**Kick-off: single-cylinder, double-acting model steam engine**

Adult hobbyists and technical teachers want a small table-top engine that really runs, on a boiler or a compressor, and whose workings can be watched and adjusted. We will make about 50 a year, to order. It is a premium product: running and looks come before cost, but there is no budget for tooling.

**What it has to do**
- Run on air or wet steam at 0.5 to 1.5 bar, up to 127 °C. The customer supplies the cock, and on steam a line lubricator.
- Run at 300 to 1,500 rpm, set by that cock, and stay put on a smooth table without being screwed down.
- Start with a flick by hand.
- Let the owner set the steam timing and renew the rod seals with hand tools. Those seals must be standard sizes.
- Survive its own condensate: no water standing in the base, and no rust on moving parts or their supports.

**What it has to fit**
- Footprint within 140 x 140 mm and height within 170 mm, for a display case.
- No more than 0.8 kg, because it is carried to shows and classrooms.
- Supply: silicone hose of 4 mm bore, held with wire.
- Exhaust: M5 x 0.5 union of a 3 mm pipe, on the side away from the supply.
- Output: a 4 mm shaft, within 0.02 mm, with at least 15 mm free for pulleys up to 18 mm across.

**Who makes it**
We are a small precision shop with manual and CNC lathes and mills, grinding, a brazing hearth and a paint room. Our regular suppliers do castings, sheet cutting, plating, printed parts, springs, rubber, joinery and standard components.

Please come back with a layout, the loads behind it and an honest check against this list.

---

## What half a bar has to move

The lowest pressure sets the bore and the highest sets the strength. With a 12 mm bore and a 3 mm rod:

- 0.5 bar: 0.05 MPa x 113 mm² = 5.7 N down, and 0.05 x 106 mm² = 5.3 N up.
- 1.5 bar: 0.15 x 113 = 17 N, which on a 9 mm throw gives about 153 N mm at the shaft.

I estimate 1.7 N of drag from piston ring and rod packing. A 10 mm bore would push up with only 3.6 N, so I take 12 mm, with an 18 mm stroke.

## Choosing the layout

| Question | Chosen | Alternative and why it loses |
|---|---|---|
| Attitude | Upright, cylinder above crank | Lying down, shaft to cover is 108.5 mm plus 27 mm of flywheel: 135.5 mm, leaving 4.5 mm of the 140 for both plinth edges |
| Steam distribution | Slide valve and eccentric | An oscillating cylinder has fewer parts, but its drilled ports fix the timing, which the owner must be able to set |
| Rod guidance | Long bore in the gland nut | A crosshead adds a slipper and guide bars to carry a side thrust of only 4.7 N |
| Flywheel | Runs in a slot through the plinth | Lifting the shaft clear of the plinth adds about 17 mm and leaves 2.5 mm under the height limit |
| Main bearings | Sealed ball bearings | Plain bushes need oil where condensate washes it away |
| Plinth | Painted pine | Solid aluminium of this size weighs 12.6 x 12.7 x 2 cm x 2.7 g/cm³ = 0.86 kg alone |

Four M4 columns carry the cylinder. They leave the crank in view, and their nuts level the platform.

## Letting steam in, and out again

The valve floats on a nut on its rod. Steam presses it onto the port face with at most 0.15 MPa x 9 x 10 mm = 13.5 N, so it needs no spring. It can lift about 0.4 mm to pass water.

The eccentric's 2 mm offset less 0.5 mm lap opens each 1.5 mm port fully. Leading the crank by 110°, it has the port 0.2 mm open at dead centre and cuts off at about 145° of crank.

The owner centres the valve by turning its rod in the clevis, 0.45 mm a turn, and times it with the eccentric's grub screw.

Past the ports, the narrowest passage is the 2 mm hole into the bore, which the piston half covers at dead centre. At 1,500 rpm the mean flow there is 0.9 m/s x 113/3.14 = 32 m/s, which I accept.

The piston stops 1 mm from each cover. The covers' spigots fill the rest of the bore ends, so little steam is wasted.

## Guiding the rod without a crosshead

The 34 mm connecting rod leans up to 15.3°. At 1.5 bar it pushes the wrist pin sideways with 17 x tan 15.3° = 4.7 N. Levered about the piston, the gland nut's mouth carries 4.7 x 53/31 = 8 N. Its 10 mm bore lies outside the steam, can be oiled, and is renewed with the nut.

The rod's weakest section is the end of its M2.5 thread: 4.7 N x 11.6 mm / 0.73 mm³ = 75 MPa in bending. The thrust always falls to the same side, so this swings by ±38 MPa, or about 113 MPa with a notch factor of 3 for the thread, against some 240 MPa of fatigue strength for 303.

## A crank under two dripping glands

Both glands drip towards the shaft. The bearings are therefore sealed stainless 624s, and the columns, foot nuts and bearing screws are stainless too. So are the wood screws, 24 mm to the side of the drips: they hold the bearings' bedplate, and zinc-plated steel could rust there. A drain under the glands and the flywheel's slot go right through the plinth.

The crank is pressed together from two webs, a crankpin and two journals, so the big end is split. With 17 N on the pin, the front bearing takes 6.3 N. The front journal's 3 mm end sees 6.3 x 22.9 / 2.65 = 54 MPa in bending and, driving a pulley, 153 / 5.3 = 29 MPa in torsion. These sums leave out the belt's pull and the notch at the knurled, pressed end, so the journal's fatigue strength isn't shown yet. It must be worked out before release, with a limit on belt pull.

The 54 mm flywheel stores about 17 mJ at 300 rpm. Seal drag over the last 2 mm of stroke takes about 3 mJ.

## Fifty a year without tooling

No casting pattern or die pays at this number, so shapes come from bar and sheet. The cylinder is built up by silver brazing a turned barrel, a platform and a port block.

| Pieces | Material | Process and what it asks |
|---|---|---|
| Cylinder, inlet stub, slide valve | Phosphor bronze | Turned or milled; bore reamed after brazing, valve face lapped |
| Platform | Phosphor bronze sheet | Laser-cut; barrel seat drilled to size |
| Port block, chest, covers, gland boss and nuts | Brass C360 | Milled or turned; straight drillings, round inside corners |
| Piston, drive nut, clevises, connecting rod and cap, webs, eccentric, flywheel, collar, spacer, sleeves, bearing blocks and caps | Brass C360 | Turned or milled; mating bores reamed |
| Rods, journals, crankpin, wrist pin | Stainless 303 | Turned; rods and journals ground |
| Pivot and big end screws | Brass C360 | Turned, threaded, slotted |
| Eccentric rod | Stainless 304 sheet | Laser-cut small, both eyes reamed |
| Chest cover | Brass C260 sheet | Laser-cut; clearance holes only |
| Bedplate, strips | Aluminium 5052-H32 | Laser-cut; critical holes drilled |
| Plinth, pads | Pine, foam | Routed with round pocket corners; cut from sheet |
| Cover and chest gaskets | Silicone; aramid-fibre jointing card | Cut from sheet |

Bought: columns, standard screws, nuts and washers, two bearings, and FKM O-rings of 10 x 1 and 3 x 1.5 mm.

## Order of assembly

1. Braze the cylinder, then tap, ream and lap it. Solder the gland boss and inlet stub to the chest.
2. Press the crank together. Add eccentric, strap, collar, spacer and bearings, and close the big end.
3. Bond the bearings into their blocks on the bedplate, and fit caps, columns and flywheel.
4. Screw the bedplate to the padded plinth and level the strips.
5. Fit piston, covers, glands, valve and chest to the cylinder, and screw it across the strips.
6. Pin both rods. Set the valve by sight with the chest screwed on without its cover, then close it.

## Check against the brief

| Target | Verdict |
|---|---|
| 0.5 to 1.5 bar, air or steam, up to 127 °C | To be tested; 5.3 N against an estimated 1.7 N of seal drag at the low end. The chest's tin-silver solder melts at about 221 °C; the O-ring supplier must confirm an FKM grade for steam |
| 300 to 1,500 rpm, stays put | To be tested; I estimate that it starts to hop from about 1,900 rpm |
| Starts with a flick | To be tested |
| Timing and rod seals by hand tools | Met: grub screw, rod flats and gland nuts; standard O-rings |
| No standing water, no rust | Drains and materials provided; to be tested on steam |
| 140 x 140 x 170 mm | Met: 126 x 127 x 150.5 mm |
| 0.8 kg | Estimated 0.67 kg; to be weighed |
| Hose and exhaust | Met: stub on the right, with a 4.2 mm neck behind a 5 mm bead for the 4 mm hose; M5 x 0.5 on the left |
| 4 mm shaft within 0.02 mm | Met: ground to 3.985 to 3.990 mm, at most 0.015 mm under, which still enters the bearings; 3.98 mm would be on the limit, with no margin. Every shaft must be measured |
| 15 mm free, 18 mm pulley | Met: 19 mm free; an 18 mm pulley clears the bedplate by only 1 mm. The limit on belt pull is still to be worked out |
| Premium, no tooling | No patterns or dies, but a shop-made reaming jig; not costed |

Trade-offs I accept:

- With the cock wide open and no load, the engine can overspeed and hop. The brief leaves speed to the cock, so the instructions tell the owner to open it slowly from shut, hold the engine to 1,500 rpm, and close it before the load comes off.
- The piston ring is squeezed only 7.5%, to save drag at 0.5 bar; steam must press it home.
- Piston play is 0.04 mm, and grows past 0.05 mm if the bore is reamed to the top of H7.
- Worn packings are changed, not taken up, and the rod's clevis must come off first.
- On steam the engine needs a tray, since drips fall through the plinth.
- The chest has no dowels, so it is lined up by its screws.
- The piston ring passes the upper steam hole as it is fitted, and can be nicked there.

design.py (build123d, millimetres) builds the pieces and their assembly, and ends with product, the parts list, where each made piece names the folder of its shop programs. Its other words: bodies: what moves as one, the first standing still; joins: how the copies of a body hold; joints: a tree, each at 0 in the pose drawn; loops: pins that close a linkage; order: each copy with the way it comes from, and how far; show: about six seconds of the product at work; yearly: how many are made in a year; spec: the ratings, loads, sizes and flows of such a product. Part 1 of 2:

FILE: design.py
"""Vertical double-acting model steam engine with a slide valve, for 0.5 to 1.5 bar; a cock in the supply line holds it to 1500 rpm."""
from math import asin, copysign, cos, degrees, pi, radians, sin, tan

from build123d import *


# Fits and threads
RUN = 0.04  # running play, off the shaft
PRESS = 0.02  # interference, on the shaft
SNUG = 0.02  # play of registers and fitted screws, off the shaft
SLIP = 0.05  # play of spigots, and of soldered and bonded seats
FLOAT = 0.2  # side play of rods in their forks
EDGE = 0.3  # broken edges
PITCH = {2: 0.4, 2.5: 0.45, 3: 0.5, 4: 0.7, 5: 0.5, 7: 0.5}
CLEAR = {2: 2.4, 3: 3.4, 4: 4.5}  # ISO 273 medium: blocks, columns and platform are set in line within this play
HEAD = {2: (3.8, 1.3, 0.5), 2.5: (4.5, 1.6, 0.6), 3: (5.5, 2, 0.8)}  # DIN 84: diameter, height, slot
NUT = {2.5: (5, 2), 3: (5.5, 2.4), 4: (7, 3.2)}  # ISO 4032: across flats, height
THIN_NUT_H = 1.25
WASHER_D, WASHER_BORE, WASHER_T = 9, 4.3, 0.8  # ISO 7089 M4
RELIEF_W = 1  # thread relief or run-out at a shoulder

# Plinth and bedplate; y = 0 is the cylinder's axis
PAD_W, PAD_T, PAD_GAP = 33, 10, 0.3  # four strips make a frame
END_PAD_W = 18  # clear of the flywheel's slot
PLINTH_W, PLINTH_L, PLINTH_T, PLINTH_Y, PLINTH_CHAMFER = 126, 127, 20, -11.5, 3
PIT_L, PIT_Y, PIT_DEPTH, NUT_PIT_W, PIT_R = 56, -7, 6, 10, 3.5
WHEEL_SLOT_L, WHEEL_SLOT_W, DRAIN_W = 54, 8, 10  # both go right through, so that no water stands in the wood
BED_W, BED_L, BED_T, BED_Y = 54, 65, 2, -7.5
WINDOW_W, WINDOW_L, WINDOW_R = 30, 36, 2
WOOD_SCREWS = [(x, y) for x in (-24, 24) for y in (-37, 0)]  # the middle pair stands wholly on the plate
WOOD_HEAD, WOOD_HOLE, WOOD_SINK = 6, 3.1, 4.4  # the heads stand proud of a shallow countersink
PILOT_D, PILOT_DEPTH = 2, 15

# Columns, strips and platform
COLUMN_X, COLUMN_Y, COLUMN_L, COLUMN_UNDER = 18.5, 14, 94, 7
COLUMNS = [(x, y) for x in (-COLUMN_X, COLUMN_X) for y in (-COLUMN_Y, COLUMN_Y)]
SLEEVE_D, SLEEVE_L, SLEEVE_UP = 5.6, 10, 10.5
STRIP_W, STRIP_L, STRIP_T, STRIP_UP = 10, 42, 2, 78
PLATFORM_T, PLATFORM_END_R = 2, 5

# Bearings and crankshaft
SHAFT_D, SHAFT_UP, SHAFT_FRONT, SHAFT_REAR = 4, 10, -51.5, 41
JOURNAL_D = SHAFT_D - 0.0125  # ground to 3.985 to 3.990 mm; bearings, eccentric and flywheel slide on
JOURNAL_END_D, JOURNAL_END_L = 3, 4.7  # pressed in up to its shoulder, it ends inside the web
BEARING_D, BEARING_W, INNER_RING_D = 13, 5, 6.9  # ball bearing 624-2RS
BLOCK_W, BLOCK_T, BLOCK_SCREW_XS, BLOCK_YS = 25, 6, (-9.5, 9.5), (-29.5, 17)
BLOCK_SCREWS = [(x, y) for x in BLOCK_SCREW_XS for y in BLOCK_YS]
CAP_H, CAP_SINK_D, CAP_SINK_L = 10.5, 4.4, 2.2  # DIN 974 counterbore for M2
FOOT_TAP_L, FOOT_DRILL_L = 4.8, 5.6
SEAT_D = BEARING_D + SLIP  # the cap closes on its block, and the outer ring is bonded in without a pinch
LIP_D, SEAT_L = 11, 5.2  # a lip on each block's inner side stops the outer ring, with end play for setting
THROW, WEB_T, WEB_END_R, WEB_R, WEB_FLANK, WEB_CORNER = 9, 5, 6, 16, 18, 4
CRANKPIN_D, PIN_SEAT_L, PIN_HOLE_L, SPACER_D, SPACER_BORE = 5, 3.6, 4.2, 6, 4.1
WHEEL_D, WHEEL_T, WHEEL_Y = 54, 5, 26
HUB_D, HUB_L, FLAT_DEPTH, FLAT_L = 12, 7, 0.4, 5
HUB_SCREW_L, GRUB_L = 6, 4  # M3

# Connecting rod and piston
CONROD_L, CONROD_T, SHANK_W, EYE_R, CONROD_FILLET = 34, 4, 5, 3, 1.5
BIG_END_W, BIG_END_H, BIG_CAP_H, BIG_SCREW_X = 15, 8, 4, 5
BIG_END_PLAY = 0.06
FITTED_D, FITTED_L, FITTED_HOLE_L, BIG_THREAD_L = 2.4, 1.8, 2.5, 5  # the screws' shanks dowel the cap to the rod
OIL_D, OIL_CUP_D, OIL_CUP_L, OIL_UP, EYE_OIL_D, EYE_OIL_LEAN = 1.5, 2, 2.2, 9.5, 1, 45  # oil holes
CLEVIS_D, CLEVIS_TOP, CLEVIS_COLLAR_D, CLEVIS_COLLAR_L, FORK_END = 9.5, 8.5, 10.5, 3.5, 3.5
PIN_D = 3  # wrist pin and pivot screw, with M2 ends
ROD_D, ROD_THREAD, ROD_LEAD = 3, 2.5, 0.5
PISTON_FOOT_L, VALVE_FOOT_L, PISTON_END_L, VALVE_END_L = 8, 5, 6, 6  # the rods' lower and upper ends
ROD_AF, ROD_FLAT_L = 2.5, 3  # spanner flats, which stay below the packing
PISTON_L, REGISTER_D, REGISTER_L, REGISTER_HOLE_L = 6, 2.5, 2, 2.7  # a plain register centres it, and an M2 thread holds it
KEY_HOLE_D, KEY_HOLE_L, KEY_HOLE_XS = 1.5, 2.5, (-3.5, 3.5)  # for a pin spanner
GROOVE_D, GROOVE_W = 10.15, 1.3  # O-ring 10 x 1, squeezed 7.5%: with the packing it drags 1.7 N, of the 5.3 N that 0.5 bar gives

# Cylinder and glands
BORE, BARREL_D, BARREL_L = 12, 16, 34
BARREL_HOLE, BARREL_FLAT = 15, 7  # the platform's hole, and the port block's flat from the axis
NECK_D = BARREL_HOLE - 2 * SLIP  # a neck at each end of the barrel seats the cover and sets the gasket's squeeze
FLANGE_D, FLANGE_T, COVER_T, COVER_SCREW_R, CENTRE_MARK_D = 24, 2, 2, 10, 1
COVER_SCREWS = PolarLocations(COVER_SCREW_R, 4, 45).local_locations
GASKET_T, GASKET_GAP = 1.5, 1.2  # free, and as squeezed
GASKET_BORE, GASKET_HOLE = 15.6, 2.2
SPIGOT_L, PASSAGE_D, PASSAGE_AT = 4, 2, 12
BOSS_D, BOSS_L, BOSS_SPIGOT_D, COVER_BOSS_L = 11, 9, 6, 8
GLAND_AF, GLAND_HEX_L, GLAND_GAP = 10, 3, 1
GLAND_THREAD, GLAND_THREAD_L, GLAND_LEAD = 7, 3.8, 0.4  # M7 x 0.5, whose core clears the packing
BOX_D, BOX_L, PACKING_L = 5.65, 8, 1.9  # O-ring 3 x 1.5, squeezed 10%
BOX_TAP_L, BOX_CONE_L, BOX_HOLE = 4.6, 0.75, 3.2

# Steam chest and valve
CHEST_W, CHEST_H, CHEST_T, CHEST_COVER_T = 22, 30, 11, 1.5
CHEST_SCREWS = [(x, y) for x in (-7.5, 7.5) for y in (-11.25, 11.25)]
JOINT_T, JOINT_GAP = 0.5, 0.45  # chest gaskets: free, and under fully tightened screws
CAVITY_W, CAVITY_H, CAVITY_R = 12, 18, 2.5
PORT_FACE, PORT_PLATE_T, PORT_H = 14, 5.5, 29.8
SADDLE_W, SADDLE_T, SADDLE_SLOT_W, SADDLE_R = 11.5, 7.5, 9.4, 3
PORT_L, PORT_W, PORT_AT, PORT_DEPTH, EXHAUST_W, EXHAUST_DEPTH = 5, 1.5, 3.75, 4, 3, 5.5
CHANNEL_W, CHANNEL_FLOOR = 2.5, 3
OUTLET_THREAD, OUTLET_TAP_L, OUTLET_DRILL_L, OUTLET_BOSS_W = 5, 4.5, 5.5, 8  # exhaust: M5 x 0.5, for the union of a 3 mm steam pipe
STUB_D, STUB_L, STUB_BORE, STUB_FOOT_D, STUB_FOOT_L, STUB_SEAT_L = 5, 8, 2.5, 7, 3, 4
STUB_NECK_D, STUB_BEAD_L = 4.2, 2  # a hose of 4 mm bore is wired into the neck, behind the bead
VALVE_W, VALVE_T, LAP, HOLLOW_W, HOLLOW_DEPTH, HOLLOW_R = 9, 8, 0.5, 6, 1.5, 1.2
DRIVE_NUT_AF, NUT_SLOT_W, ROD_SLOT_W, VALVE_LIFT = 5, 4, 3.1, 0.4

# Valve gear
OFFSET, ADVANCE, SHEAVE_D = 2, 110, 11  # the eccentric leads the crank by ADVANCE degrees
ECC_FLANGE_D, COLLAR_D, ECC_FLANGE_T = 21, 16, 1.5
LINK_L, LINK_T, LEG_W, WINDOW_TOP = 47, 2, 2, 5
VALVE_CLEVIS_D, VALVE_CLEVIS_TOP, VALVE_FORK_END = 7, 6.5, 3
FORK_ROOT = EYE_R + 0.4

# Heights and places that follow
PLINTH_Z = PAD_T + PLINTH_T
BED_Z = PLINTH_Z + BED_T
SHAFT_Z = BED_Z + SHAFT_UP
PLATFORM_Z = BED_Z + STRIP_UP + STRIP_T
MID_Z = PLATFORM_Z + BARREL_L / 2
VALVE_AXIS = JOINT_GAP + CHEST_T / 2  # from the port face
VALVE_Y = -PORT_FACE - VALVE_AXIS
WEB_GAP = CONROD_T + FLOAT
WEB_Y = WEB_GAP / 2 + WEB_T
PIN_END = WEB_GAP / 2 + PIN_SEAT_L
SHEAVE_W = LINK_T + FLOAT
ECC_L = -VALVE_Y + SHEAVE_W / 2 - WEB_Y
ECC_HUB_L = ECC_L - SHEAVE_W - ECC_FLANGE_T
COLLAR_L = VALVE_Y - SHEAVE_W / 2 - (BLOCK_YS[0] - BLOCK_T / 2 + BEARING_W)
SPACER_L = BLOCK_YS[1] + BLOCK_T / 2 - BEARING_W - WEB_Y
FRONT_JOURNAL_L = -SHAFT_FRONT - WEB_Y
REAR_JOURNAL_L = SHAFT_REAR - WEB_Y
HUB_SCREW_Y = WHEEL_Y + WHEEL_T + HUB_L / 2
ROD_FOOT = FORK_ROOT + 0.2  # where a rod ends, above its clevis pin
PISTON_UP = MID_Z - SHAFT_Z - CONROD_L - PISTON_L / 2
PISTON_ROD_L = PISTON_UP + PISTON_END_L - ROD_FOOT
VALVE_UP = MID_Z - SHAFT_Z - LINK_L
DRIVE_NUT_L = NUT_SLOT_W - SLIP
VALVE_ROD_L = VALVE_UP - DRIVE_NUT_L / 2 + VALVE_END_L - ROD_FOOT
ROD_SHANK = RELIEF_W + ROD_LEAD  # from the end of a rod's lower thread to its ground length
ROD_FLAT_AT = ROD_SHANK + ROD_LEAD + ROD_FLAT_L / 2  # and to the middle of its flats
HOLLOW_H = 2 * PORT_AT - PORT_W
VALVE_H = 2 * (PORT_AT + PORT_W / 2 + LAP)
CHANNEL_END = PASSAGE_AT + PASSAGE_D / 2
ROD_SLOT_Z, NUT_SLOT_Z = VALVE_AXIS - ROD_D / 2 - VALVE_LIFT, VALVE_AXIS - 0.6 * DRIVE_NUT_AF - VALVE_LIFT
BOSS_SPIGOT_L = (CHEST_H - CAVITY_H) / 2
SADDLE_FLOOR = PORT_FACE - BARREL_FLAT - SLIP
BOX_CORE_D, BOX_CORE_L = GLAND_THREAD - PITCH[GLAND_THREAD], BOX_L - PACKING_L - BOX_CONE_L
GLAND_L = GLAND_GAP + BOX_L - PACKING_L
EYE_OIL = Vector(sin(radians(EYE_OIL_LEAN)), cos(radians(EYE_OIL_LEAN)))

CRANK = 48
PIN_X, PIN_Z = -THROW * sin(radians(CRANK)), SHAFT_Z + THROW * cos(radians(CRANK))
ECC_X, ECC_Z = -OFFSET * sin(radians(CRANK + ADVANCE)), SHAFT_Z + OFFSET * cos(radians(CRANK + ADVANCE))
CONROD_LEAN, LINK_LEAN = asin(PIN_X / CONROD_L), asin(ECC_X / LINK_L)
WRIST_Z, PIVOT_Z = PIN_Z + CONROD_L * cos(CONROD_LEAN), ECC_Z + LINK_L * cos(LINK_LEAN)

ON_BASE = (Align.CENTER, Align.CENTER, Align.MIN)
HANGING = (Align.CENTER, Align.CENTER, Align.MAX)
CUT = Mode.SUBTRACT


def disc(d, z0, z1, mode=Mode.ADD, x=0, y=0):
    """A round step or bore along z, in the part that is being built."""
    with Locations((x, y, (z0 + z1) / 2)):
        Cylinder(d / 2, abs(z1 - z0), mode=mode)


def cross_hole(d, at, along, depth):
    """A hole from a point along a direction, in the part that is being built."""
    with Locations(Plane(at, z_dir=along)):
        Cylinder(d / 2, depth, align=ON_BASE, mode=CUT)


def rims(part, *circles):
    """The circular edges of the given (diameter, z)."""
    return [e for e in part.edges().filter_by(GeomType.CIRCLE) for d, z in circles
            if abs(2 * e.radius - d) < 1e-3 and abs(e.arc_center.Z - z) < 1e-3]


def root(d):
    """Diameter of the relief behind an outside thread."""
    return round(d - 1.3 * PITCH[d], 1)


GLAND_CONE_L = BOX_CONE_L * (root(GLAND_THREAD) - BOX_D) / (BOX_CORE_D - BOX_D)


def belt(big, small, length):
    """The outline round two circles that stand one above the other."""
    lean = asin((big - small) / length)
    c, s = cos(lean), sin(lean)
    with BuildSketch() as outline:
        Polygon((big * c, big * s), (small * c, length + small * s), (-small * c, length + small * s), (-big * c, big * s), align=None)
        Circle(big)
        with Locations((0, length)):
            Circle(small)
    return outline.sketch


def hexagon(flats, height):
    """A hexagon whose corners are chamfered at both faces."""
    with BuildPart() as part:
        disc(1.2 * flats, 0, height)
        chamfer(rims(part, (1.2 * flats, 0), (1.2 * flats, height)), 0.1 * flats)
        with BuildSketch():
            RegularPolygon(flats / 2, 6, major_radius=False)
        extrude(amount=height, mode=Mode.INTERSECT)
    return part.part


def slotted_head(d):
    across, high, slot = HEAD[d]
    with BuildPart() as part:
        disc(across, 0, high)
        fillet(rims(part, (across, high)), EDGE)
        with Locations((0, 0, high)):
            Box(across, slot, high, mode=CUT)
    return part.part


# Base

def make_pad(width, length):
    with BuildPart() as part:
        Box(width, length, PAD_T, align=ON_BASE)
    return part.part


def make_side_pad():
    return make_pad(PAD_W, PLINTH_L)


def make_end_pad():
    return make_pad(PLINTH_W - 2 * (PAD_W + PAD_GAP), END_PAD_W)


def make_plinth():
    with BuildPart() as part:
        with Locations((0, PLINTH_Y)):
            Box(PLINTH_W, PLINTH_L, PLINTH_T, align=HANGING)
        chamfer(part.edges().group_by(Axis.Z)[-1], PLINTH_CHAMFER)
        with BuildSketch():  # room for the crank, nuts and screw heads
            with Locations((0, PIT_Y)):
                RectangleRounded(WINDOW_W, PIT_L, PIT_R)
            with Locations((0, -COLUMN_Y), (0, COLUMN_Y)):
                SlotCenterToCenter(2 * COLUMN_X, NUT_PIT_W)
        extrude(amount=-PIT_DEPTH, mode=CUT)
        with BuildSketch():
            with Locations((0, WHEEL_Y + WHEEL_T / 2)):
                RectangleRounded(WHEEL_SLOT_L, WHEEL_SLOT_W, PIT_R)
            with Locations((0, VALVE_Y / 2)):  # the drain lies under both glands
                SlotCenterToCenter(-VALVE_Y, DRAIN_W, rotation=90)
        extrude(amount=-PLINTH_T, mode=CUT)
        with Locations(*WOOD_SCREWS):
            Hole(PILOT_D / 2, PILOT_DEPTH)
    return part.part


def make_bedplate():
    with BuildPart() as part:
        with BuildSketch():
            with Locations((0, BED_Y)):
                RectangleRounded(BED_W, BED_L, 0.5)
            with Locations((0, PIT_Y)):
                RectangleRounded(WINDOW_W, WINDOW_L, WINDOW_R, mode=CUT)
            with Locations(*COLUMNS):
                Circle(CLEAR[4] / 2, mode=CUT)
            with Locations(*BLOCK_SCREWS):
                Circle(CLEAR[3] / 2, mode=CUT)
        extrude(amount=BED_T)
        with Locations(*[(x, y, BED_T) for x, y in WOOD_SCREWS]):
            CounterSinkHole(WOOD_HOLE / 2, WOOD_SINK / 2, counter_sink_angle=90)
    return part.part


def make_column_sleeve():
    with BuildPart() as part:
        disc(SLEEVE_D, 0, SLEEVE_L)
        disc(4, 0, SLEEVE_L, CUT)
    return part.part


def make_support_strip():
    with BuildPart() as part:
        with BuildSketch():
            RectangleRounded(STRIP_W, STRIP_L, 0.5)
            Circle(CLEAR[3] / 2, mode=CUT)
            with Locations((0, -COLUMN_Y), (0, COLUMN_Y)):
                Circle(CLEAR[4] / 2, mode=CUT)
        extrude(amount=STRIP_T)
    return part.part


def make_bearing_half(bottom, top):
    """Half of a split bearing housing; the shaft runs along z."""
    with BuildPart() as part:
        with Locations((0, (bottom + top) / 2)):
            Box(BLOCK_W, top - bottom, BLOCK_T)
        chamfer(part.edges().group_by(Axis.Z)[-1], EDGE)
        Hole(LIP_D / 2)
        disc(SEAT_D, BLOCK_T / 2 - SEAT_L, BLOCK_T / 2, CUT)
    return part.part


def make_bearing_block():
    with BuildPart() as part:
        add(make_bearing_half(-SHAFT_UP, 0))
        for x in BLOCK_SCREW_XS:  # M2 for the cap, M3 from under the bedplate
            for d, depth in ((2, SHAFT_UP), (3 - PITCH[3], FOOT_DRILL_L), (3, FOOT_TAP_L)):
                cross_hole(d, (x, -SHAFT_UP, 0), (0, 1, 0), depth)
    return part.part


def make_bearing_cap():
    with BuildPart() as part:
        add(make_bearing_half(0, CAP_H))
        with Locations(*[Plane((x, CAP_H, 0), z_dir=(0, 1, 0)) for x in BLOCK_SCREW_XS]):
            CounterBoreHole(CLEAR[2] / 2, CAP_SINK_D / 2, CAP_SINK_L)
    return part.part


# Cylinder

def make_platform():
    with BuildPart() as part:
        with BuildSketch():
            with PolarLocations(0, 2, 90):
                add(belt(FLANGE_D / 2, PLATFORM_END_R, COLUMN_X))
            Circle(BARREL_HOLE / 2, mode=CUT)
            with Locations((-COLUMN_X, 0), (COLUMN_X, 0)):
                Circle(CLEAR[3] / 2, mode=CUT)
        extrude(amount=PLATFORM_T)
        with Locations(*COVER_SCREWS):
            Hole(2 / 2)
    return part.part


def make_cylinder():
    """The lower neck passes through the platform, whose underside is z = 0, and the barrel stands on its shoulder."""
    with BuildPart() as part:
        disc(BARREL_D, PLATFORM_T, BARREL_L)
        with Locations((0, -BARREL_FLAT, 0)):
            Box(BARREL_D, BARREL_D, BARREL_L, align=(Align.CENTER, Align.MAX, Align.MIN), mode=CUT)
        disc(FLANGE_D, BARREL_L - FLANGE_T, BARREL_L)
        disc(NECK_D, -GASKET_GAP, PLATFORM_T)
        disc(NECK_D, BARREL_L, BARREL_L + GASKET_GAP)
        Hole(BORE / 2)
        chamfer(rims(part, (BORE, -GASKET_GAP), (BORE, BARREL_L + GASKET_GAP), (FLANGE_D, BARREL_L - FLANGE_T)), EDGE)
        with Locations(*COVER_SCREWS):
            Hole(2 / 2)
        for z in (-PASSAGE_AT, PASSAGE_AT):
            cross_hole(PASSAGE_D, (0, 0, BARREL_L / 2 + z), (0, -1, 0), BARREL_D / 2)
    return part.part


def make_port_block():
    """The port face is z = 0. The barrel's flat sets the block's angle and closes its two channels; the saddle's lips centre it."""
    outlet = (-CHEST_W / 2, 0, -SADDLE_T / 2)
    with BuildPart() as part:
        Box(CHEST_W, PORT_H, PORT_PLATE_T, align=HANGING)
        with BuildSketch() as saddle:
            Rectangle(SADDLE_W, PORT_H)
            Rectangle(CHEST_W / 2, OUTLET_BOSS_W, align=(Align.MAX, Align.CENTER))
            fillet([v for v in saddle.vertices() if abs(v.X) < SADDLE_W / 2 + 1 and abs(v.Y) < OUTLET_BOSS_W], SADDLE_R)
        extrude(amount=-SADDLE_T)
        with Locations((0, 0, -SADDLE_FLOOR)):
            Box(SADDLE_SLOT_W, PORT_H, SADDLE_T, align=HANGING, mode=CUT)
        with BuildSketch():
            SlotOverall(PORT_L, EXHAUST_W)
        extrude(amount=-EXHAUST_DEPTH, mode=CUT)
        with BuildSketch(), Locations((0, -PORT_AT), (0, PORT_AT)):
            SlotOverall(PORT_L, PORT_W)
        extrude(amount=-PORT_DEPTH, mode=CUT)
        with BuildSketch(Plane.XY.offset(-CHANNEL_FLOOR)), GridLocations(0, CHANNEL_END + HOLLOW_H / 2, 1, 2):
            SlotOverall(CHANNEL_END - HOLLOW_H / 2, CHANNEL_W, rotation=90)
        extrude(amount=-SADDLE_T, mode=CUT)
        for d, depth in ((EXHAUST_W, CHEST_W / 2), (OUTLET_THREAD - PITCH[OUTLET_THREAD], OUTLET_DRILL_L), (OUTLET_THREAD, OUTLET_TAP_L)):
            cross_hole(d, outlet, (1, 0, 0), depth)  # the exhaust leaves on the side away from the supply hose
        with Locations(*CHEST_SCREWS):
            Hole(3 / 2)
    return part.part


def make_cover_gasket():
    with BuildPart() as part:
        with BuildSketch():
            Circle(FLANGE_D / 2)
            Circle(GASKET_BORE / 2, mode=CUT)
            with Locations(*COVER_SCREWS):
                Circle(GASKET_HOLE / 2, mode=CUT)
        extrude(amount=GASKET_T / 2, both=True)
    return part.part

def make_cover():
    """It seats on the barrel's neck; z = 0 is the face of the flange or the platform."""
    with BuildPart() as part:
        disc(FLANGE_D, GASKET_GAP, GASKET_GAP + COVER_T)
        disc(BORE - SLIP, -SPIGOT_L, GASKET_GAP)
        chamfer(rims(part, (FLANGE_D, GASKET_GAP + COVER_T), (BORE - SLIP, -SPIGOT_L)), EDGE)
        with Locations(*COVER_SCREWS):
            Hole(CLEAR[2] / 2)
    return part.part

def make_top_cover():
    with BuildPart() as part:
        add(make_cover())
        with Locations((0, 0, GASKET_GAP + COVER_T)):
            Cone(0, CENTRE_MARK_D / 2, CENTRE_MARK_D / 2, align=HANGING, mode=CUT)
    return part.part


def stuffing_box(mouth):
    """From z = mouth downward: the gland thread, a cone that leads the packing in, its recess, and a clearance hole for the rod."""
    Hole(BOX_HOLE / 2)
    disc(GLAND_THREAD, mouth - BOX_TAP_L, mouth, CUT)
    disc(BOX_CORE_D, mouth - BOX_CORE_L, mouth, CUT)
    with Locations((0, 0, mouth - BOX_CORE_L)):
        Cone(BOX_D / 2, BOX_CORE_D / 2, BOX_CONE_L, align=HANGING, mode=CUT)
    disc(BOX_D, mouth - BOX_L, mouth, CUT)


def make_bottom_cover():
    mouth = GASKET_GAP + COVER_T + COVER_BOSS_L
    with BuildPart() as part:
        add(make_cover())
        disc(BOSS_D, GASKET_GAP, mouth)
        chamfer(rims(part, (BOSS_D, mouth)), EDGE)
        stuffing_box(mouth)
    return part.part


def make_gland_boss():
    with BuildPart() as part:
        disc(BOSS_D, 0, BOSS_L)
        disc(BOSS_SPIGOT_D - SLIP, -BOSS_SPIGOT_L, 0)
        chamfer(rims(part, (BOSS_D, BOSS_L), (BOSS_SPIGOT_D - SLIP, -BOSS_SPIGOT_L)), EDGE)
        stuffing_box(BOSS_L)
    return part.part


def make_gland_nut():
    """Its nose is tightened into the box's cone, which centres it and leaves the packing its room. Its long bore guides the rod."""
    with BuildPart() as part:
        with Locations((0, 0, -GLAND_HEX_L)):
            add(hexagon(GLAND_AF, GLAND_HEX_L))
        disc(root(GLAND_THREAD), 0, GLAND_L - GLAND_CONE_L)
        disc(GLAND_THREAD, RELIEF_W, GLAND_GAP + GLAND_THREAD_L - GLAND_LEAD)
        with Locations((0, 0, GLAND_GAP + GLAND_THREAD_L)):
            Cone(GLAND_THREAD / 2, root(GLAND_THREAD) / 2, GLAND_LEAD, align=HANGING)
        with Locations((0, 0, GLAND_L)):
            Cone(root(GLAND_THREAD) / 2, BOX_D / 2, GLAND_CONE_L, align=HANGING)
        Hole(ROD_D / 2)
        chamfer(rims(part, (ROD_D, -GLAND_HEX_L)), EDGE)
    return part.part


def make_chest_plate(thickness, hole, window):
    with BuildPart() as part:
        with BuildSketch():
            Rectangle(CHEST_W, CHEST_H)
            if window:
                RectangleRounded(CAVITY_W, CAVITY_H, CAVITY_R, mode=CUT)
            with Locations(*CHEST_SCREWS):
                Circle(hole / 2, mode=CUT)
        extrude(amount=thickness / 2, both=True)
    return part.part


def make_chest_cover():
    return make_chest_plate(CHEST_COVER_T, CLEAR[3], window=False)


def make_chest_gasket():
    return make_chest_plate(JOINT_T, CLEAR[3], window=True)


def make_steam_chest():
    with BuildPart() as part:
        add(make_chest_plate(CHEST_T, CLEAR[3], window=True))
        cross_hole(BOSS_SPIGOT_D, (0, 0, 0), (0, -1, 0), CHEST_H / 2)
        cross_hole(STUB_D, (0, 0, 0), (1, 0, 0), CHEST_W / 2)
    return part.part


def make_inlet_stub():
    with BuildPart() as part:
        disc(STUB_NECK_D, 0, STUB_L)
        disc(STUB_D, STUB_L - STUB_BEAD_L, STUB_L)
        Cone(STUB_FOOT_D / 2, STUB_NECK_D / 2, STUB_FOOT_L, align=ON_BASE)  # the solder's fillet is a turned shoulder
        disc(STUB_D - SLIP, -STUB_SEAT_L, 0)
        chamfer(rims(part, (STUB_D, STUB_L)), EDGE)
        Hole(STUB_BORE / 2)
    return part.part


# Piston, valve and their rods

def make_piston():
    with BuildPart() as part:
        disc(BORE - RUN, 0, PISTON_L)
        chamfer(rims(part, (BORE - RUN, 0), (BORE - RUN, PISTON_L)), EDGE)
        disc(BORE, (PISTON_L - GROOVE_W) / 2, (PISTON_L + GROOVE_W) / 2, CUT)
        disc(GROOVE_D, 0, PISTON_L)
        Hole(2 / 2)
        disc(REGISTER_D - 0.2, 0, REGISTER_HOLE_L, CUT)
        disc(REGISTER_D, 0, REGISTER_HOLE_L - 0.5, CUT)
        with Locations(*[(x, 0, PISTON_L) for x in KEY_HOLE_XS]):
            Hole(KEY_HOLE_D / 2, KEY_HOLE_L)
    return part.part


def threaded_end(d, shoulder, tip):
    """A thread along z, with a relief at its shoulder, in the part that is being built."""
    disc(root(d), shoulder, tip)
    disc(d, shoulder + copysign(RELIEF_W, tip - shoulder), tip)


def make_rod(foot, shoulder):
    """A ground rod up to its shoulder: the thread for the clevis, a taper that leads the packing on, and spanner flats."""
    with BuildPart() as part:
        disc(ROD_THREAD, 0, shoulder)
        chamfer(rims(part, (ROD_THREAD, 0)), EDGE)
        with Locations((0, 0, foot + ROD_SHANK)):
            Cone(ROD_THREAD / 2, (ROD_D - RUN) / 2, ROD_LEAD, align=HANGING)
        disc(ROD_D - RUN, foot + ROD_SHANK, shoulder)
        with Locations((0, 0, foot + ROD_FLAT_AT)), GridLocations(ROD_AF + ROD_D, 0, 2, 1):
            Box(ROD_D, ROD_D, ROD_FLAT_L, mode=CUT)
    return part.part


def make_piston_rod():
    shoulder = PISTON_ROD_L - PISTON_END_L
    with BuildPart() as part:
        add(make_rod(PISTON_FOOT_L, shoulder))
        disc(REGISTER_D - SNUG, shoulder, shoulder + REGISTER_L)
        threaded_end(2, shoulder + REGISTER_L, PISTON_ROD_L)
        chamfer(rims(part, (2, PISTON_ROD_L)), EDGE)
    return part.part


def make_valve_rod():
    shoulder = VALVE_ROD_L - VALVE_END_L
    with BuildPart() as part:
        add(make_rod(VALVE_FOOT_L, shoulder))
        threaded_end(ROD_THREAD, shoulder, VALVE_ROD_L)
        chamfer(rims(part, (ROD_THREAD, VALVE_ROD_L)), EDGE)
    return part.part


def fork(across, end, top, slot):
    """Slots a clevis, and gives it the rod's thread and the hole of its pin: reamed toward -y, tapped toward +y."""
    with Locations((0, 0, FORK_ROOT)):
        Box(across, slot, FORK_ROOT + end, align=HANGING, mode=CUT)
    disc(ROD_THREAD, FORK_ROOT - 2 * PITCH[ROD_THREAD], top, CUT)
    cross_hole(PIN_D, (0, 0, 0), (0, -1, 0), across)
    cross_hole(2, (0, 0, 0), (0, 1, 0), across)


def make_piston_clevis():
    with BuildPart() as part:
        disc(CLEVIS_D, -FORK_END, CLEVIS_TOP)
        disc(CLEVIS_COLLAR_D, CLEVIS_TOP - CLEVIS_COLLAR_L, CLEVIS_TOP)
        chamfer(rims(part, (CLEVIS_D, -FORK_END), (CLEVIS_COLLAR_D, CLEVIS_TOP)), EDGE)
        fork(CLEVIS_D, FORK_END, CLEVIS_TOP, WEB_GAP)
    return part.part


def make_valve_clevis():
    with BuildPart() as part:
        disc(VALVE_CLEVIS_D, -VALVE_FORK_END, VALVE_CLEVIS_TOP)
        chamfer(rims(part, (VALVE_CLEVIS_D, -VALVE_FORK_END), (VALVE_CLEVIS_D, VALVE_CLEVIS_TOP)), EDGE)
        fork(VALVE_CLEVIS_D, VALVE_FORK_END, VALVE_CLEVIS_TOP, SHEAVE_W)
    return part.part


def make_shoulder_screw(shank_d, shank_l, thread_l, head):
    """A plain shank above z = 0, and an M2 thread below."""
    with BuildPart() as part:
        disc(shank_d, 0, shank_l)
        threaded_end(2, 0, -thread_l)
        chamfer(rims(part, (2, -thread_l)), EDGE)
        with Locations((0, 0, shank_l)):
            add(slotted_head(head))
    return part.part


def clevis_pin(across, slot, head):
    """Sizes of a pin whose shoulder is tightened on the fork's tapped cheek; its head stands clear of the other."""
    return PIN_D - RUN, (across + slot + FLOAT) / 2, (across - slot) / 2 + EDGE, head


WRIST_PIN, PIVOT_SCREW = clevis_pin(CLEVIS_D, WEB_GAP, 2.5), clevis_pin(VALVE_CLEVIS_D, SHEAVE_W, 2)
BIG_END_SCREW = FITTED_D - SNUG, BIG_CAP_H + FITTED_L, BIG_THREAD_L, 2


def make_wrist_pin():
    return make_shoulder_screw(*WRIST_PIN)


def make_pivot_screw():
    return make_shoulder_screw(*PIVOT_SCREW)


def make_big_end_screw():
    return make_shoulder_screw(*BIG_END_SCREW)


def make_slide_valve():
    """It floats on its rod and nut, so that the steam holds its face, z = 0, on the ports."""
    with BuildPart() as part:
        Box(VALVE_W, VALVE_H, VALVE_T, align=ON_BASE)
        with BuildSketch():
            RectangleRounded(HOLLOW_W, HOLLOW_H, HOLLOW_R)
        extrude(amount=HOLLOW_DEPTH, mode=CUT)
        with Locations((0, 0, ROD_SLOT_Z)):
            Box(ROD_SLOT_W, VALVE_H, VALVE_T, align=ON_BASE, mode=CUT)
        with Locations((0, 0, NUT_SLOT_Z)):
            Box(VALVE_W, NUT_SLOT_W, VALVE_T, align=ON_BASE, mode=CUT)
    return part.part


def make_drive_nut():
    """Tight on the rod's shoulder: it turns in the valve's slot when the rod is screwed in its clevis to centre the valve."""
    with BuildPart() as part:
        add(hexagon(DRIVE_NUT_AF, DRIVE_NUT_L))
        Hole(ROD_THREAD / 2)
    return part.part


# Crank and valve gear; the shaft runs along z

def make_connecting_rod():
    with BuildPart() as part:
        with BuildSketch() as outline:
            with Locations((0, BIG_END_H / 2)):
                Rectangle(BIG_END_W, BIG_END_H)
            Polygon((SHANK_W / 2, BIG_END_H), (EYE_R, CONROD_L), (-EYE_R, CONROD_L), (-SHANK_W / 2, BIG_END_H), align=None)
            fillet([v for v in outline.vertices() if abs(v.X) < EYE_R and v.Y < CONROD_L / 2], CONROD_FILLET)
            Circle(CRANKPIN_D / 2, mode=CUT)
            with Locations((0, CONROD_L)):
                Circle(EYE_R)
                Circle(PIN_D / 2, mode=CUT)
        extrude(amount=CONROD_T / 2, both=True)
        for x in (-BIG_SCREW_X, BIG_SCREW_X):
            cross_hole(2, (x, 0, 0), (0, 1, 0), BIG_END_H + CONROD_FILLET)
            cross_hole(FITTED_D, (x, 0, 0), (0, 1, 0), FITTED_HOLE_L)
        cross_hole(OIL_D, (0, 0, 0), (0, 1, 0), OIL_UP)  # the big end is oiled from the rear face, above the webs
        cross_hole(OIL_CUP_D, (0, OIL_UP, -CONROD_T / 2), (0, 0, 1), OIL_CUP_L)
        cross_hole(EYE_OIL_D, (0, CONROD_L, 0), EYE_OIL, EYE_R)
    return part.part


def make_big_end_cap():
    with BuildPart() as part:
        with BuildSketch():
            with Locations((0, -BIG_CAP_H / 2)):
                Rectangle(BIG_END_W, BIG_CAP_H)
            Circle(CRANKPIN_D / 2, mode=CUT)
        extrude(amount=CONROD_T / 2, both=True)
        for x in (-BIG_SCREW_X, BIG_SCREW_X):
            cross_hole(FITTED_D, (x, 0, 0), (0, -1, 0), BIG_CAP_H)
    return part.part


def make_crank_web():
    flank = radians(WEB_FLANK)
    x, y = WEB_END_R * cos(flank), THROW + WEB_END_R * sin(flank)
    foot = x + (y + WEB_R) * tan(flank)
    with BuildPart() as part:
        with BuildSketch() as outline:
            Polygon((x, y), (-x, y), (-foot, -WEB_R - 0.1), (foot, -WEB_R - 0.1), align=None)
            Circle(WEB_R, mode=Mode.INTERSECT)
            fillet([v for v in outline.vertices() if v.Y < 0], WEB_CORNER)
            with Locations((0, THROW)):
                Circle(WEB_END_R)
            Circle(JOURNAL_END_D / 2, mode=CUT)
        extrude(amount=WEB_T)
        disc(SHAFT_D, WEB_T - PIN_SEAT_L - 0.1, WEB_T, CUT, y=THROW)  # the crankpin's blind seat
        disc(SHAFT_D - 0.2, WEB_T - PIN_HOLE_L, WEB_T, CUT, y=THROW)
        chamfer(rims(part, (SHAFT_D, WEB_T), (JOURNAL_END_D, 0)), FLOAT)
    return part.part


def make_crankpin():
    """Both ends are knurled and pressed into the webs."""
    with BuildPart() as part:
        disc(SHAFT_D + PRESS, -PIN_END, PIN_END)
        chamfer(rims(part, (SHAFT_D + PRESS, -PIN_END), (SHAFT_D + PRESS, PIN_END)), EDGE)
        disc(CRANKPIN_D - BIG_END_PLAY, -WEB_GAP / 2, WEB_GAP / 2)
    return part.part


def make_journal(length):
    """The end below the shoulder at z = 0 is knurled and pressed into a web."""
    with BuildPart() as part:
        disc(JOURNAL_END_D + PRESS, -JOURNAL_END_L, 0)
        disc(JOURNAL_D, 0, length)
        chamfer(rims(part, (JOURNAL_END_D + PRESS, -JOURNAL_END_L), (JOURNAL_D, length)), EDGE)
    return part.part


def make_front_journal():
    return make_journal(FRONT_JOURNAL_L)


def make_rear_journal():
    with BuildPart() as part:
        add(make_journal(REAR_JOURNAL_L))
        with Locations((0, SHAFT_D / 2, HUB_SCREW_Y - WEB_Y)):  # flat for the flywheel's screw
            Box(SHAFT_D, 2 * FLAT_DEPTH, FLAT_L, mode=CUT)
    return part.part


def make_spacer():
    with BuildPart() as part:
        disc(SPACER_D, 0, SPACER_L)
        Hole(SPACER_BORE / 2)
    return part.part


def make_strap_collar():
    """It keeps the strap on the sheave, and bears on the front bearing's inner ring."""
    with BuildPart() as part:
        disc(COLLAR_D, 0, ECC_FLANGE_T)
        disc(SPACER_D, 0, COLLAR_L)
        Hole(SPACER_BORE / 2)
    return part.part


def make_eccentric():
    with BuildPart() as part:
        disc(HUB_D, 0, ECC_HUB_L)
        disc(ECC_FLANGE_D, ECC_HUB_L, ECC_L - SHEAVE_W)
        chamfer(rims(part, (HUB_D, 0)), EDGE)
        disc(SHEAVE_D - RUN, ECC_L - SHEAVE_W, ECC_L, y=OFFSET)
        Hole(SHAFT_D / 2)
        disc(OIL_D, ECC_HUB_L, ECC_L, CUT, y=OFFSET + SHEAVE_D / 2)  # an oil way through the flange and across the sheave
        cross_hole(3, (0, 0, ECC_HUB_L / 2), (1, 0, 0), HUB_D / 2)  # faces up at top dead centre, where the valve is timed
    return part.part


def make_eccentric_rod():
    strap = SHEAVE_D / 2 + LEG_W
    taper = (strap - EYE_R) / LINK_L
    with BuildPart() as part:
        with BuildSketch() as outline:
            add(belt(strap, EYE_R, LINK_L))
            add(belt(strap - LEG_W, EYE_R - LEG_W + taper * WINDOW_TOP, LINK_L - WINDOW_TOP), mode=CUT)
            Circle(strap)
            fillet([v for v in outline.vertices() if strap / 2 < v.Y < strap], 0.5)
            Circle(SHEAVE_D / 2, mode=CUT)
            with Locations((0, LINK_L)):
                Circle(PIN_D / 2, mode=CUT)
        extrude(amount=LINK_T / 2, both=True)
    return part.part


def make_flywheel():
    with BuildPart() as part:
        disc(WHEEL_D, 0, WHEEL_T)
        disc(HUB_D, WHEEL_T, WHEEL_T + HUB_L)
        chamfer(rims(part, (WHEEL_D, 0), (WHEEL_D, WHEEL_T), (HUB_D, WHEEL_T + HUB_L)), 2 * EDGE)
        Hole(SHAFT_D / 2)
        cross_hole(3, (0, 0, WHEEL_T + HUB_L / 2), (0, 1, 0), HUB_D / 2)
    return part.part


# Bought parts

def make_ring(outside, bore, length):
    with BuildPart() as part:
        disc(outside, 0, length)
        Hole(bore / 2)
    return part.part


def make_nut(d, height=None):
    with BuildPart() as part:
        add(hexagon(NUT[d][0], height or NUT[d][1]))
        Hole(d / 2)
    return part.part


def make_screw(d, length, head=None):
    with BuildPart() as part:
        disc(d, -length, 0)
        if head:
            add(head)
    return part.part


def make_wood_screw():
    with BuildPart() as part:
        Cone(1.5, WOOD_HEAD / 2, 1.5, align=HANGING)
        disc(3, -12.4, 0)
        with Locations((0, 0, -12.4)):
            Cone(0.1, 1.5, 3.6, align=HANGING)
        with PolarLocations(0, 2, 0, 180):
            Box(3.2, 0.7, 2, mode=CUT)
    return part.part


def make_o_ring(bore, cord):
    with BuildPart() as part:
        Torus((bore + cord) / 2, cord / 2)
    return part.part


def front(x, y, z, turn=0):
    """A place whose z points to the front, turned anticlockwise."""
    return Pos(x, y, z) * Rot(90, 0, 0) * Rot(0, 0, turn)


FLIP = Rot(0, 180, 0)
BOTTOM_MOUTH_Z = PLATFORM_Z - GASKET_GAP - COVER_T - COVER_BOSS_L
VALVE_MOUTH_Z = MID_Z - CHEST_H / 2 - BOSS_L
GLANDS = [(0, BOTTOM_MOUTH_Z), (VALVE_Y, VALVE_MOUTH_Z)]
TOP_Z = PLATFORM_Z + BARREL_L
CHEST_FRONT = VALVE_Y - CHEST_T / 2 - JOINT_GAP

if __name__ == "__main__":
    nut_4, nut_3 = make_nut(4), make_nut(3)
    side_pad, end_pad, strip, sleeve = make_side_pad(), make_end_pad(), make_support_strip(), make_column_sleeve()
    block, cap, web, gland_nut = make_bearing_block(), make_bearing_cap(), make_crank_web(), make_gland_nut()
    cover_gasket, chest_gasket = make_cover_gasket(), make_chest_gasket()
    top, bottom = Pos(0, 0, TOP_Z), Pos(0, 0, PLATFORM_Z) * FLIP
    housings = [front(0, BLOCK_YS[0], SHAFT_Z), front(0, BLOCK_YS[1], SHAFT_Z) * FLIP]
    bearings = [p * Pos(0, 0, BLOCK_T / 2 - BEARING_W) for p in housings]
    conrod = front(PIN_X, 0, PIN_Z, degrees(CONROD_LEAN))
    eccentric = front(0, -WEB_Y, SHAFT_Z, CRANK + ADVANCE)

    hub = CRANK + 180  # the flywheel's screw stands opposite the crankpin, and adds to the counterweights
    chest_screws = [front(0, CHEST_FRONT - CHEST_COVER_T, MID_Z) * Pos(x, y) for x, y in CHEST_SCREWS]
    wood_screw_z = BED_Z + (WOOD_HEAD - WOOD_SINK) / 2

    assembly = Compound(children=[
        *[Pos(s * (PLINTH_W - PAD_W) / 2, PLINTH_Y, 0) * side_pad for s in (-1, 1)],  # Side pad
        *[Pos(0, PLINTH_Y + s * (PLINTH_L - END_PAD_W) / 2, 0) * end_pad for s in (-1, 1)],  # End pad
        Pos(0, 0, PLINTH_Z) * make_plinth(),  # Plinth-1
        Pos(0, 0, PLINTH_Z) * make_bedplate(),  # Bedplate-1
        *[Pos(x, y, wood_screw_z) * Rot(0, 0, 30) * make_wood_screw() for x, y in WOOD_SCREWS],  # Wood screw
        *[Pos(x, y, BED_Z - COLUMN_UNDER + COLUMN_L) * make_screw(4, COLUMN_L) for x, y in COLUMNS],  # Column
        *[Pos(x, y, BED_Z) * make_ring(WASHER_D, WASHER_BORE, WASHER_T) for x, y in COLUMNS if y > 0],  # Foot washer
        *[Pos(x, y, BED_Z + WASHER_T * (y > 0)) * nut_4 for x, y in COLUMNS],  # Foot nut
        *[Pos(x, y, PLINTH_Z - NUT[4][1]) * nut_4 for x, y in COLUMNS],  # Foot nut
        *[Pos(x, y, BED_Z + SLEEVE_UP) * sleeve for x, y in COLUMNS],  # Column sleeve
        *[Pos(x, y, z) * nut_4 for z in (BED_Z + STRIP_UP - NUT[4][1], PLATFORM_Z) for x, y in COLUMNS],  # Top nut
        *[Pos(x, 0, BED_Z + STRIP_UP) * strip for x in (-COLUMN_X, COLUMN_X)],  # Support strip
        *[p * block for p in housings],  # Bearing block
        *[p * cap for p in housings],  # Bearing cap
        *[Pos(x, y, PLINTH_Z) * FLIP * make_screw(3, 6, make_ring(5.5, 2.5, 3)) for x, y in BLOCK_SCREWS],  # Block screw
        *[Pos(x, y, SHAFT_Z + CAP_H - CAP_SINK_L) * make_screw(2, 12, make_ring(3.8, 1.5, 2)) for x, y in BLOCK_SCREWS],  # Cap screw
        *[p * make_ring(BEARING_D, INNER_RING_D + 0.4, BEARING_W) for p in bearings],  # Bearing outer ring
        *[p * make_ring(INNER_RING_D, SHAFT_D, BEARING_W) for p in bearings],  # Bearing inner ring
        front(0, -WEB_Y, SHAFT_Z, CRANK) * FLIP * web,  # Crank web-1
        front(0, WEB_Y, SHAFT_Z, CRANK) * web,  # Crank web-2
        front(PIN_X, 0, PIN_Z) * make_crankpin(),  # Crankpin-1
        front(0, -WEB_Y, SHAFT_Z) * make_front_journal(),  # Front journal-1
        front(0, WEB_Y, SHAFT_Z, hub) * FLIP * make_rear_journal(),  # Rear journal-1
        front(0, WEB_Y + SPACER_L, SHAFT_Z) * make_spacer(),  # Spacer-1
        front(0, WHEEL_Y, SHAFT_Z, hub) * FLIP * make_flywheel(),  # Flywheel-1
        front(0, HUB_SCREW_Y, SHAFT_Z, hub) * Pos(0, SHAFT_D / 2 - FLAT_DEPTH + HUB_SCREW_L, 0) * Rot(-90, 0, 0) * make_screw(3, HUB_SCREW_L, slotted_head(3)),  # Flywheel screw-1
        eccentric * make_eccentric(),  # Eccentric-1
        eccentric * Pos(JOURNAL_D / 2 + GRUB_L, 0, ECC_HUB_L / 2) * Rot(0, 90, 0) * make_screw(3, GRUB_L),  # Grub screw-1
        eccentric * Pos(0, 0, ECC_L) * make_strap_collar(),  # Strap collar-1
        front(ECC_X, VALVE_Y, ECC_Z, degrees(LINK_LEAN)) * make_eccentric_rod(),  # Eccentric rod-1
        conrod * make_connecting_rod(),  # Connecting rod-1
        conrod * make_big_end_cap(),  # Big end cap-1
        *[conrod * Pos(x, FITTED_L, 0) * Rot(90, 0, 0) * make_big_end_screw() for x in (-BIG_SCREW_X, BIG_SCREW_X)],  # Big end screw
        Pos(0, 0, PLATFORM_Z) * make_platform(),  # Platform-1
        *[Pos(x, 0, PLATFORM_Z + PLATFORM_T) * make_screw(3, 8, slotted_head(3)) for x in (-COLUMN_X, COLUMN_X)],  # Platform screw
        *[Pos(x, 0, BED_Z + STRIP_UP - NUT[3][1]) * nut_3 for x in (-COLUMN_X, COLUMN_X)],  # Platform nut
        Pos(0, 0, PLATFORM_Z) * make_cylinder(),  # Cylinder-1
        front(0, -PORT_FACE, MID_Z) * make_port_block(),  # Port block-1
        *[end * Pos(0, 0, GASKET_GAP / 2) * cover_gasket for end in (bottom, top)],  # Cover gasket
        bottom * make_bottom_cover(),  # Bottom cover-1
        top * make_top_cover(),  # Top cover-1
        *[end * Pos(0, 0, GASKET_GAP + COVER_T) * p * make_screw(2, 6, slotted_head(2)) for end in (bottom, top) for p in COVER_SCREWS],  # Cover screw
        Pos(0, 0, WRIST_Z + PISTON_UP) * make_piston(),  # Piston-1
        Pos(0, 0, WRIST_Z + PISTON_UP + PISTON_L / 2) * make_o_ring(10, 1),  # Piston ring-1
        Pos(0, 0, WRIST_Z + ROD_FOOT) * make_piston_rod(),  # Piston rod-1
        Pos(0, 0, WRIST_Z) * Rot(0, 0, 180) * make_piston_clevis(),  # Piston clevis-1
        front(0, -WEB_GAP / 2, WRIST_Z) * FLIP * make_wrist_pin(),  # Wrist pin-1
        *[Pos(0, y, z + BOX_L - PACKING_L / 2) * make_o_ring(ROD_D, 1.5) for y, z in GLANDS],  # Packing
        *[Pos(0, y, z - GLAND_GAP) * Rot(0, 0, 30) * gland_nut for y, z in GLANDS],  # Gland nut
        Pos(0, 0, WRIST_Z + CLEVIS_TOP) * make_nut(ROD_THREAD),  # Locknut-1
        front(0, VALVE_Y, MID_Z) * make_steam_chest(),  # Steam chest-1
        Pos(0, VALVE_Y, MID_Z - CHEST_H / 2) * FLIP * make_gland_boss(),  # Gland boss-1
        Pos(CHEST_W / 2, VALVE_Y, MID_Z) * Rot(0, 90, 0) * make_inlet_stub(),  # Inlet stub-1
        *[front(0, VALVE_Y + s * (CHEST_T + JOINT_GAP) / 2, MID_Z) * chest_gasket for s in (1, -1)],  # Chest gasket
        front(0, CHEST_FRONT - CHEST_COVER_T / 2, MID_Z) * make_chest_cover(),  # Chest cover-1
        *[p * Rot(0, 0, slot) * make_screw(3, 18, slotted_head(3)) for p, slot in zip(chest_screws, (0, 110, 160, 160))],  # Chest screw
        front(0, -PORT_FACE, PIVOT_Z + VALVE_UP) * make_slide_valve(),  # Slide valve-1
        Pos(0, VALVE_Y, PIVOT_Z + VALVE_UP - DRIVE_NUT_L / 2) * make_drive_nut(),  # Drive nut-1
        Pos(0, VALVE_Y, PIVOT_Z + ROD_FOOT) * make_valve_rod(),  # Valve rod-1
        Pos(0, VALVE_Y, PIVOT_Z + VALVE_CLEVIS_TOP) * make_nut(ROD_THREAD, THIN_NUT_H),  # Thin locknut-1
        Pos(0, VALVE_Y, PIVOT_Z) * make_valve_clevis(),  # Valve clevis-1
        front(0, VALVE_Y + SHEAVE_W / 2, PIVOT_Z, 45) * make_pivot_screw(),  # Pivot screw-1
    ])


def copies(name, *numbers):
    return [f"{name}-{n}" for n in numbers]


def each(*names):
    return [name + "-1" for name in names]


def thread(male, d, start, end):
    return {"male": male, "d": d, "pitch": PITCH[d], "from": start, "to": end}


def axial(male, d, z0, z1):
    return thread(male, d, [0, 0, z0], [0, 0, z1])


def made(material, finish, *names, threads=()):
    return {name: {"folder": name.lower().replace(" ", "_"), "material": material, "finish": finish, "threads": threads} for name in names}


def cheese_head(d, length, metal="brass"):
    return {"bought": f"DIN 84 slotted cheese head screw M{d}x{length}, {metal}", "material": metal, "finish": metal, "threads": [axial(True, d, 0, -length)]}


def stainless(standard):
    """A bought fastener in grade A2, since condensate drips from both glands."""
    return {"bought": standard, "material": "stainless steel 304", "finish": "stainless steel"}


def screw_end(screw):
    return [axial(True, 2, -RELIEF_W, -screw[2])]


def put(names, way, travel):
    return {"put": [names + "-1"] if isinstance(names, str) else names, "from": way, "travel": travel}


def flow(start, end, opens, shuts):
    return {"of": "steam", "bar": BAR, "in": start, "out": end, "open": {"crank": opens}, "shut": {"crank": shuts}, "bore": 1.2}


BAR = 1.5
THRUST = round(BAR / 10 * pi * BORE ** 2 / 4)
INLET, EXHAUST = [CHEST_W / 2 + STUB_L - 1, VALVE_Y, MID_Z], [1 - CHEST_W / 2, SADDLE_T / 2 - PORT_FACE, MID_Z]
ABOVE_PISTON, BELOW_PISTON = ([0, -(BORE / 2 + BARREL_FLAT) / 2, MID_Z + s * PASSAGE_AT] for s in (1, -1))
DOWN_STROKE, UP_STROKE = 180 - ADVANCE - CRANK, 360 - ADVANCE - CRANK  # the valve at the ends of its travel
BRASS, BRONZE, STAINLESS = ("brass C360", "brass"), ("phosphor bronze", "phosphor bronze"), ("stainless steel 303", "stainless steel")
BEARING = {"bought": "BEARING 624-2RS, stainless, sealed and greased for life", "material": "stainless steel 440C"}
UP, DOWN, FRONT, REAR, RIGHT = [0, 0, 1], [0, 0, -1], [0, -1, 0], [0, 1, 0], [1, 0, 0]
ALONG_CONROD = Vector(-sin(CONROD_LEAN), 0, cos(CONROD_LEAN))
ALONG_CRANK, ALONG_GRUB = Vector(PIN_X, 0, PIN_Z - SHAFT_Z) / THROW, Vector(ECC_Z - SHAFT_Z, 0, -ECC_X) / OFFSET
LOCKED = [*zip(copies("Column sleeve", 1, 2, 3, 4), copies("Column", 1, 2, 3, 4)), *[(s, "Connecting rod-1") for s in copies("Big end screw", 1, 2)],
          each("Piston", "Piston rod"), each("Drive nut", "Valve rod"), each("Wrist pin", "Piston clevis"), each("Pivot screw", "Valve clevis"),
          each("Grub screw", "Eccentric"), each("Flywheel screw", "Flywheel")]
JOURNALS = each("Front journal", "Rear journal")
PADS = copies("Side pad", 1, 2) + copies("End pad", 1, 2)

product = {
    "name": "Vertical model steam engine",
    "yearly": 50,
    "pieces": {
        **made("pine", "#17181c paint", "Plinth"),
        **made("foam", "#48484c plastic", "Side pad", "End pad"),
        **made("aluminium 5052-H32", "aluminium", "Bedplate", "Support strip"),
        **made("silicone", "#b0405a plastic", "Cover gasket"),
        **made("card", "#b0405a plastic", "Chest gasket"),  # red aramid-fibre steam jointing, which bears the screws' 8 MPa
        **made("brass C260", "brass", "Chest cover"),
        **made("stainless steel 304", "stainless steel", "Eccentric rod"),
        **made(*BRONZE, "Platform", "Cylinder", "Inlet stub", "Slide valve"),
        **made(*STAINLESS, "Front journal", "Rear journal", "Crankpin"),  # cold-drawn bar
        **made(*BRASS, "Column sleeve", threads=[axial(False, 4, 0, SLEEVE_L)]),
        **made(*BRASS, "Bearing block", "Bearing cap", "Crank web", "Spacer", "Strap collar", "Flywheel",
               "Big end cap", "Port block", "Top cover", "Steam chest"),
        **made(*BRASS, "Connecting rod", threads=[thread(False, 2, [x, FITTED_HOLE_L, 0], [x, BIG_END_H, 0]) for x in (-BIG_SCREW_X, BIG_SCREW_X)]),
        **made(*BRASS, "Eccentric", threads=[thread(False, 3, [SHAFT_D / 2, 0, ECC_HUB_L / 2], [HUB_D / 2, 0, ECC_HUB_L / 2])]),
        **made(*BRASS, "Bottom cover", threads=[axial(False, GLAND_THREAD, PLATFORM_Z - BOTTOM_MOUTH_Z, PLATFORM_Z - BOTTOM_MOUTH_Z - BOX_TAP_L)]),
        **made(*BRASS, "Gland boss", threads=[axial(False, GLAND_THREAD, BOSS_L, BOSS_L - BOX_TAP_L)]),
        **made(*BRASS, "Gland nut", threads=[axial(True, GLAND_THREAD, RELIEF_W, GLAND_GAP + GLAND_THREAD_L)]),
        **made(*BRASS, "Piston", threads=[axial(False, 2, REGISTER_HOLE_L, PISTON_L)]),
        **made(*BRASS, "Drive nut", threads=[axial(False, ROD_THREAD, 0, DRIVE_NUT_L)]),
        **made(*STAINLESS, "Piston rod", threads=[axial(True, ROD_THREAD, 0, PISTON_FOOT_L), axial(True, 2, PISTON_UP - ROD_FOOT + REGISTER_L + RELIEF_W, PISTON_ROD_L)]),
        **made(*STAINLESS, "Valve rod", threads=[axial(True, ROD_THREAD, 0, VALVE_FOOT_L), axial(True, ROD_THREAD, VALVE_ROD_L - VALVE_END_L + RELIEF_W, VALVE_ROD_L)]),
        **made(*BRASS, "Piston clevis", threads=[axial(False, ROD_THREAD, FORK_ROOT, CLEVIS_TOP), thread(False, 2, [0, WEB_GAP / 2, 0], [0, CLEVIS_D / 2, 0])]),
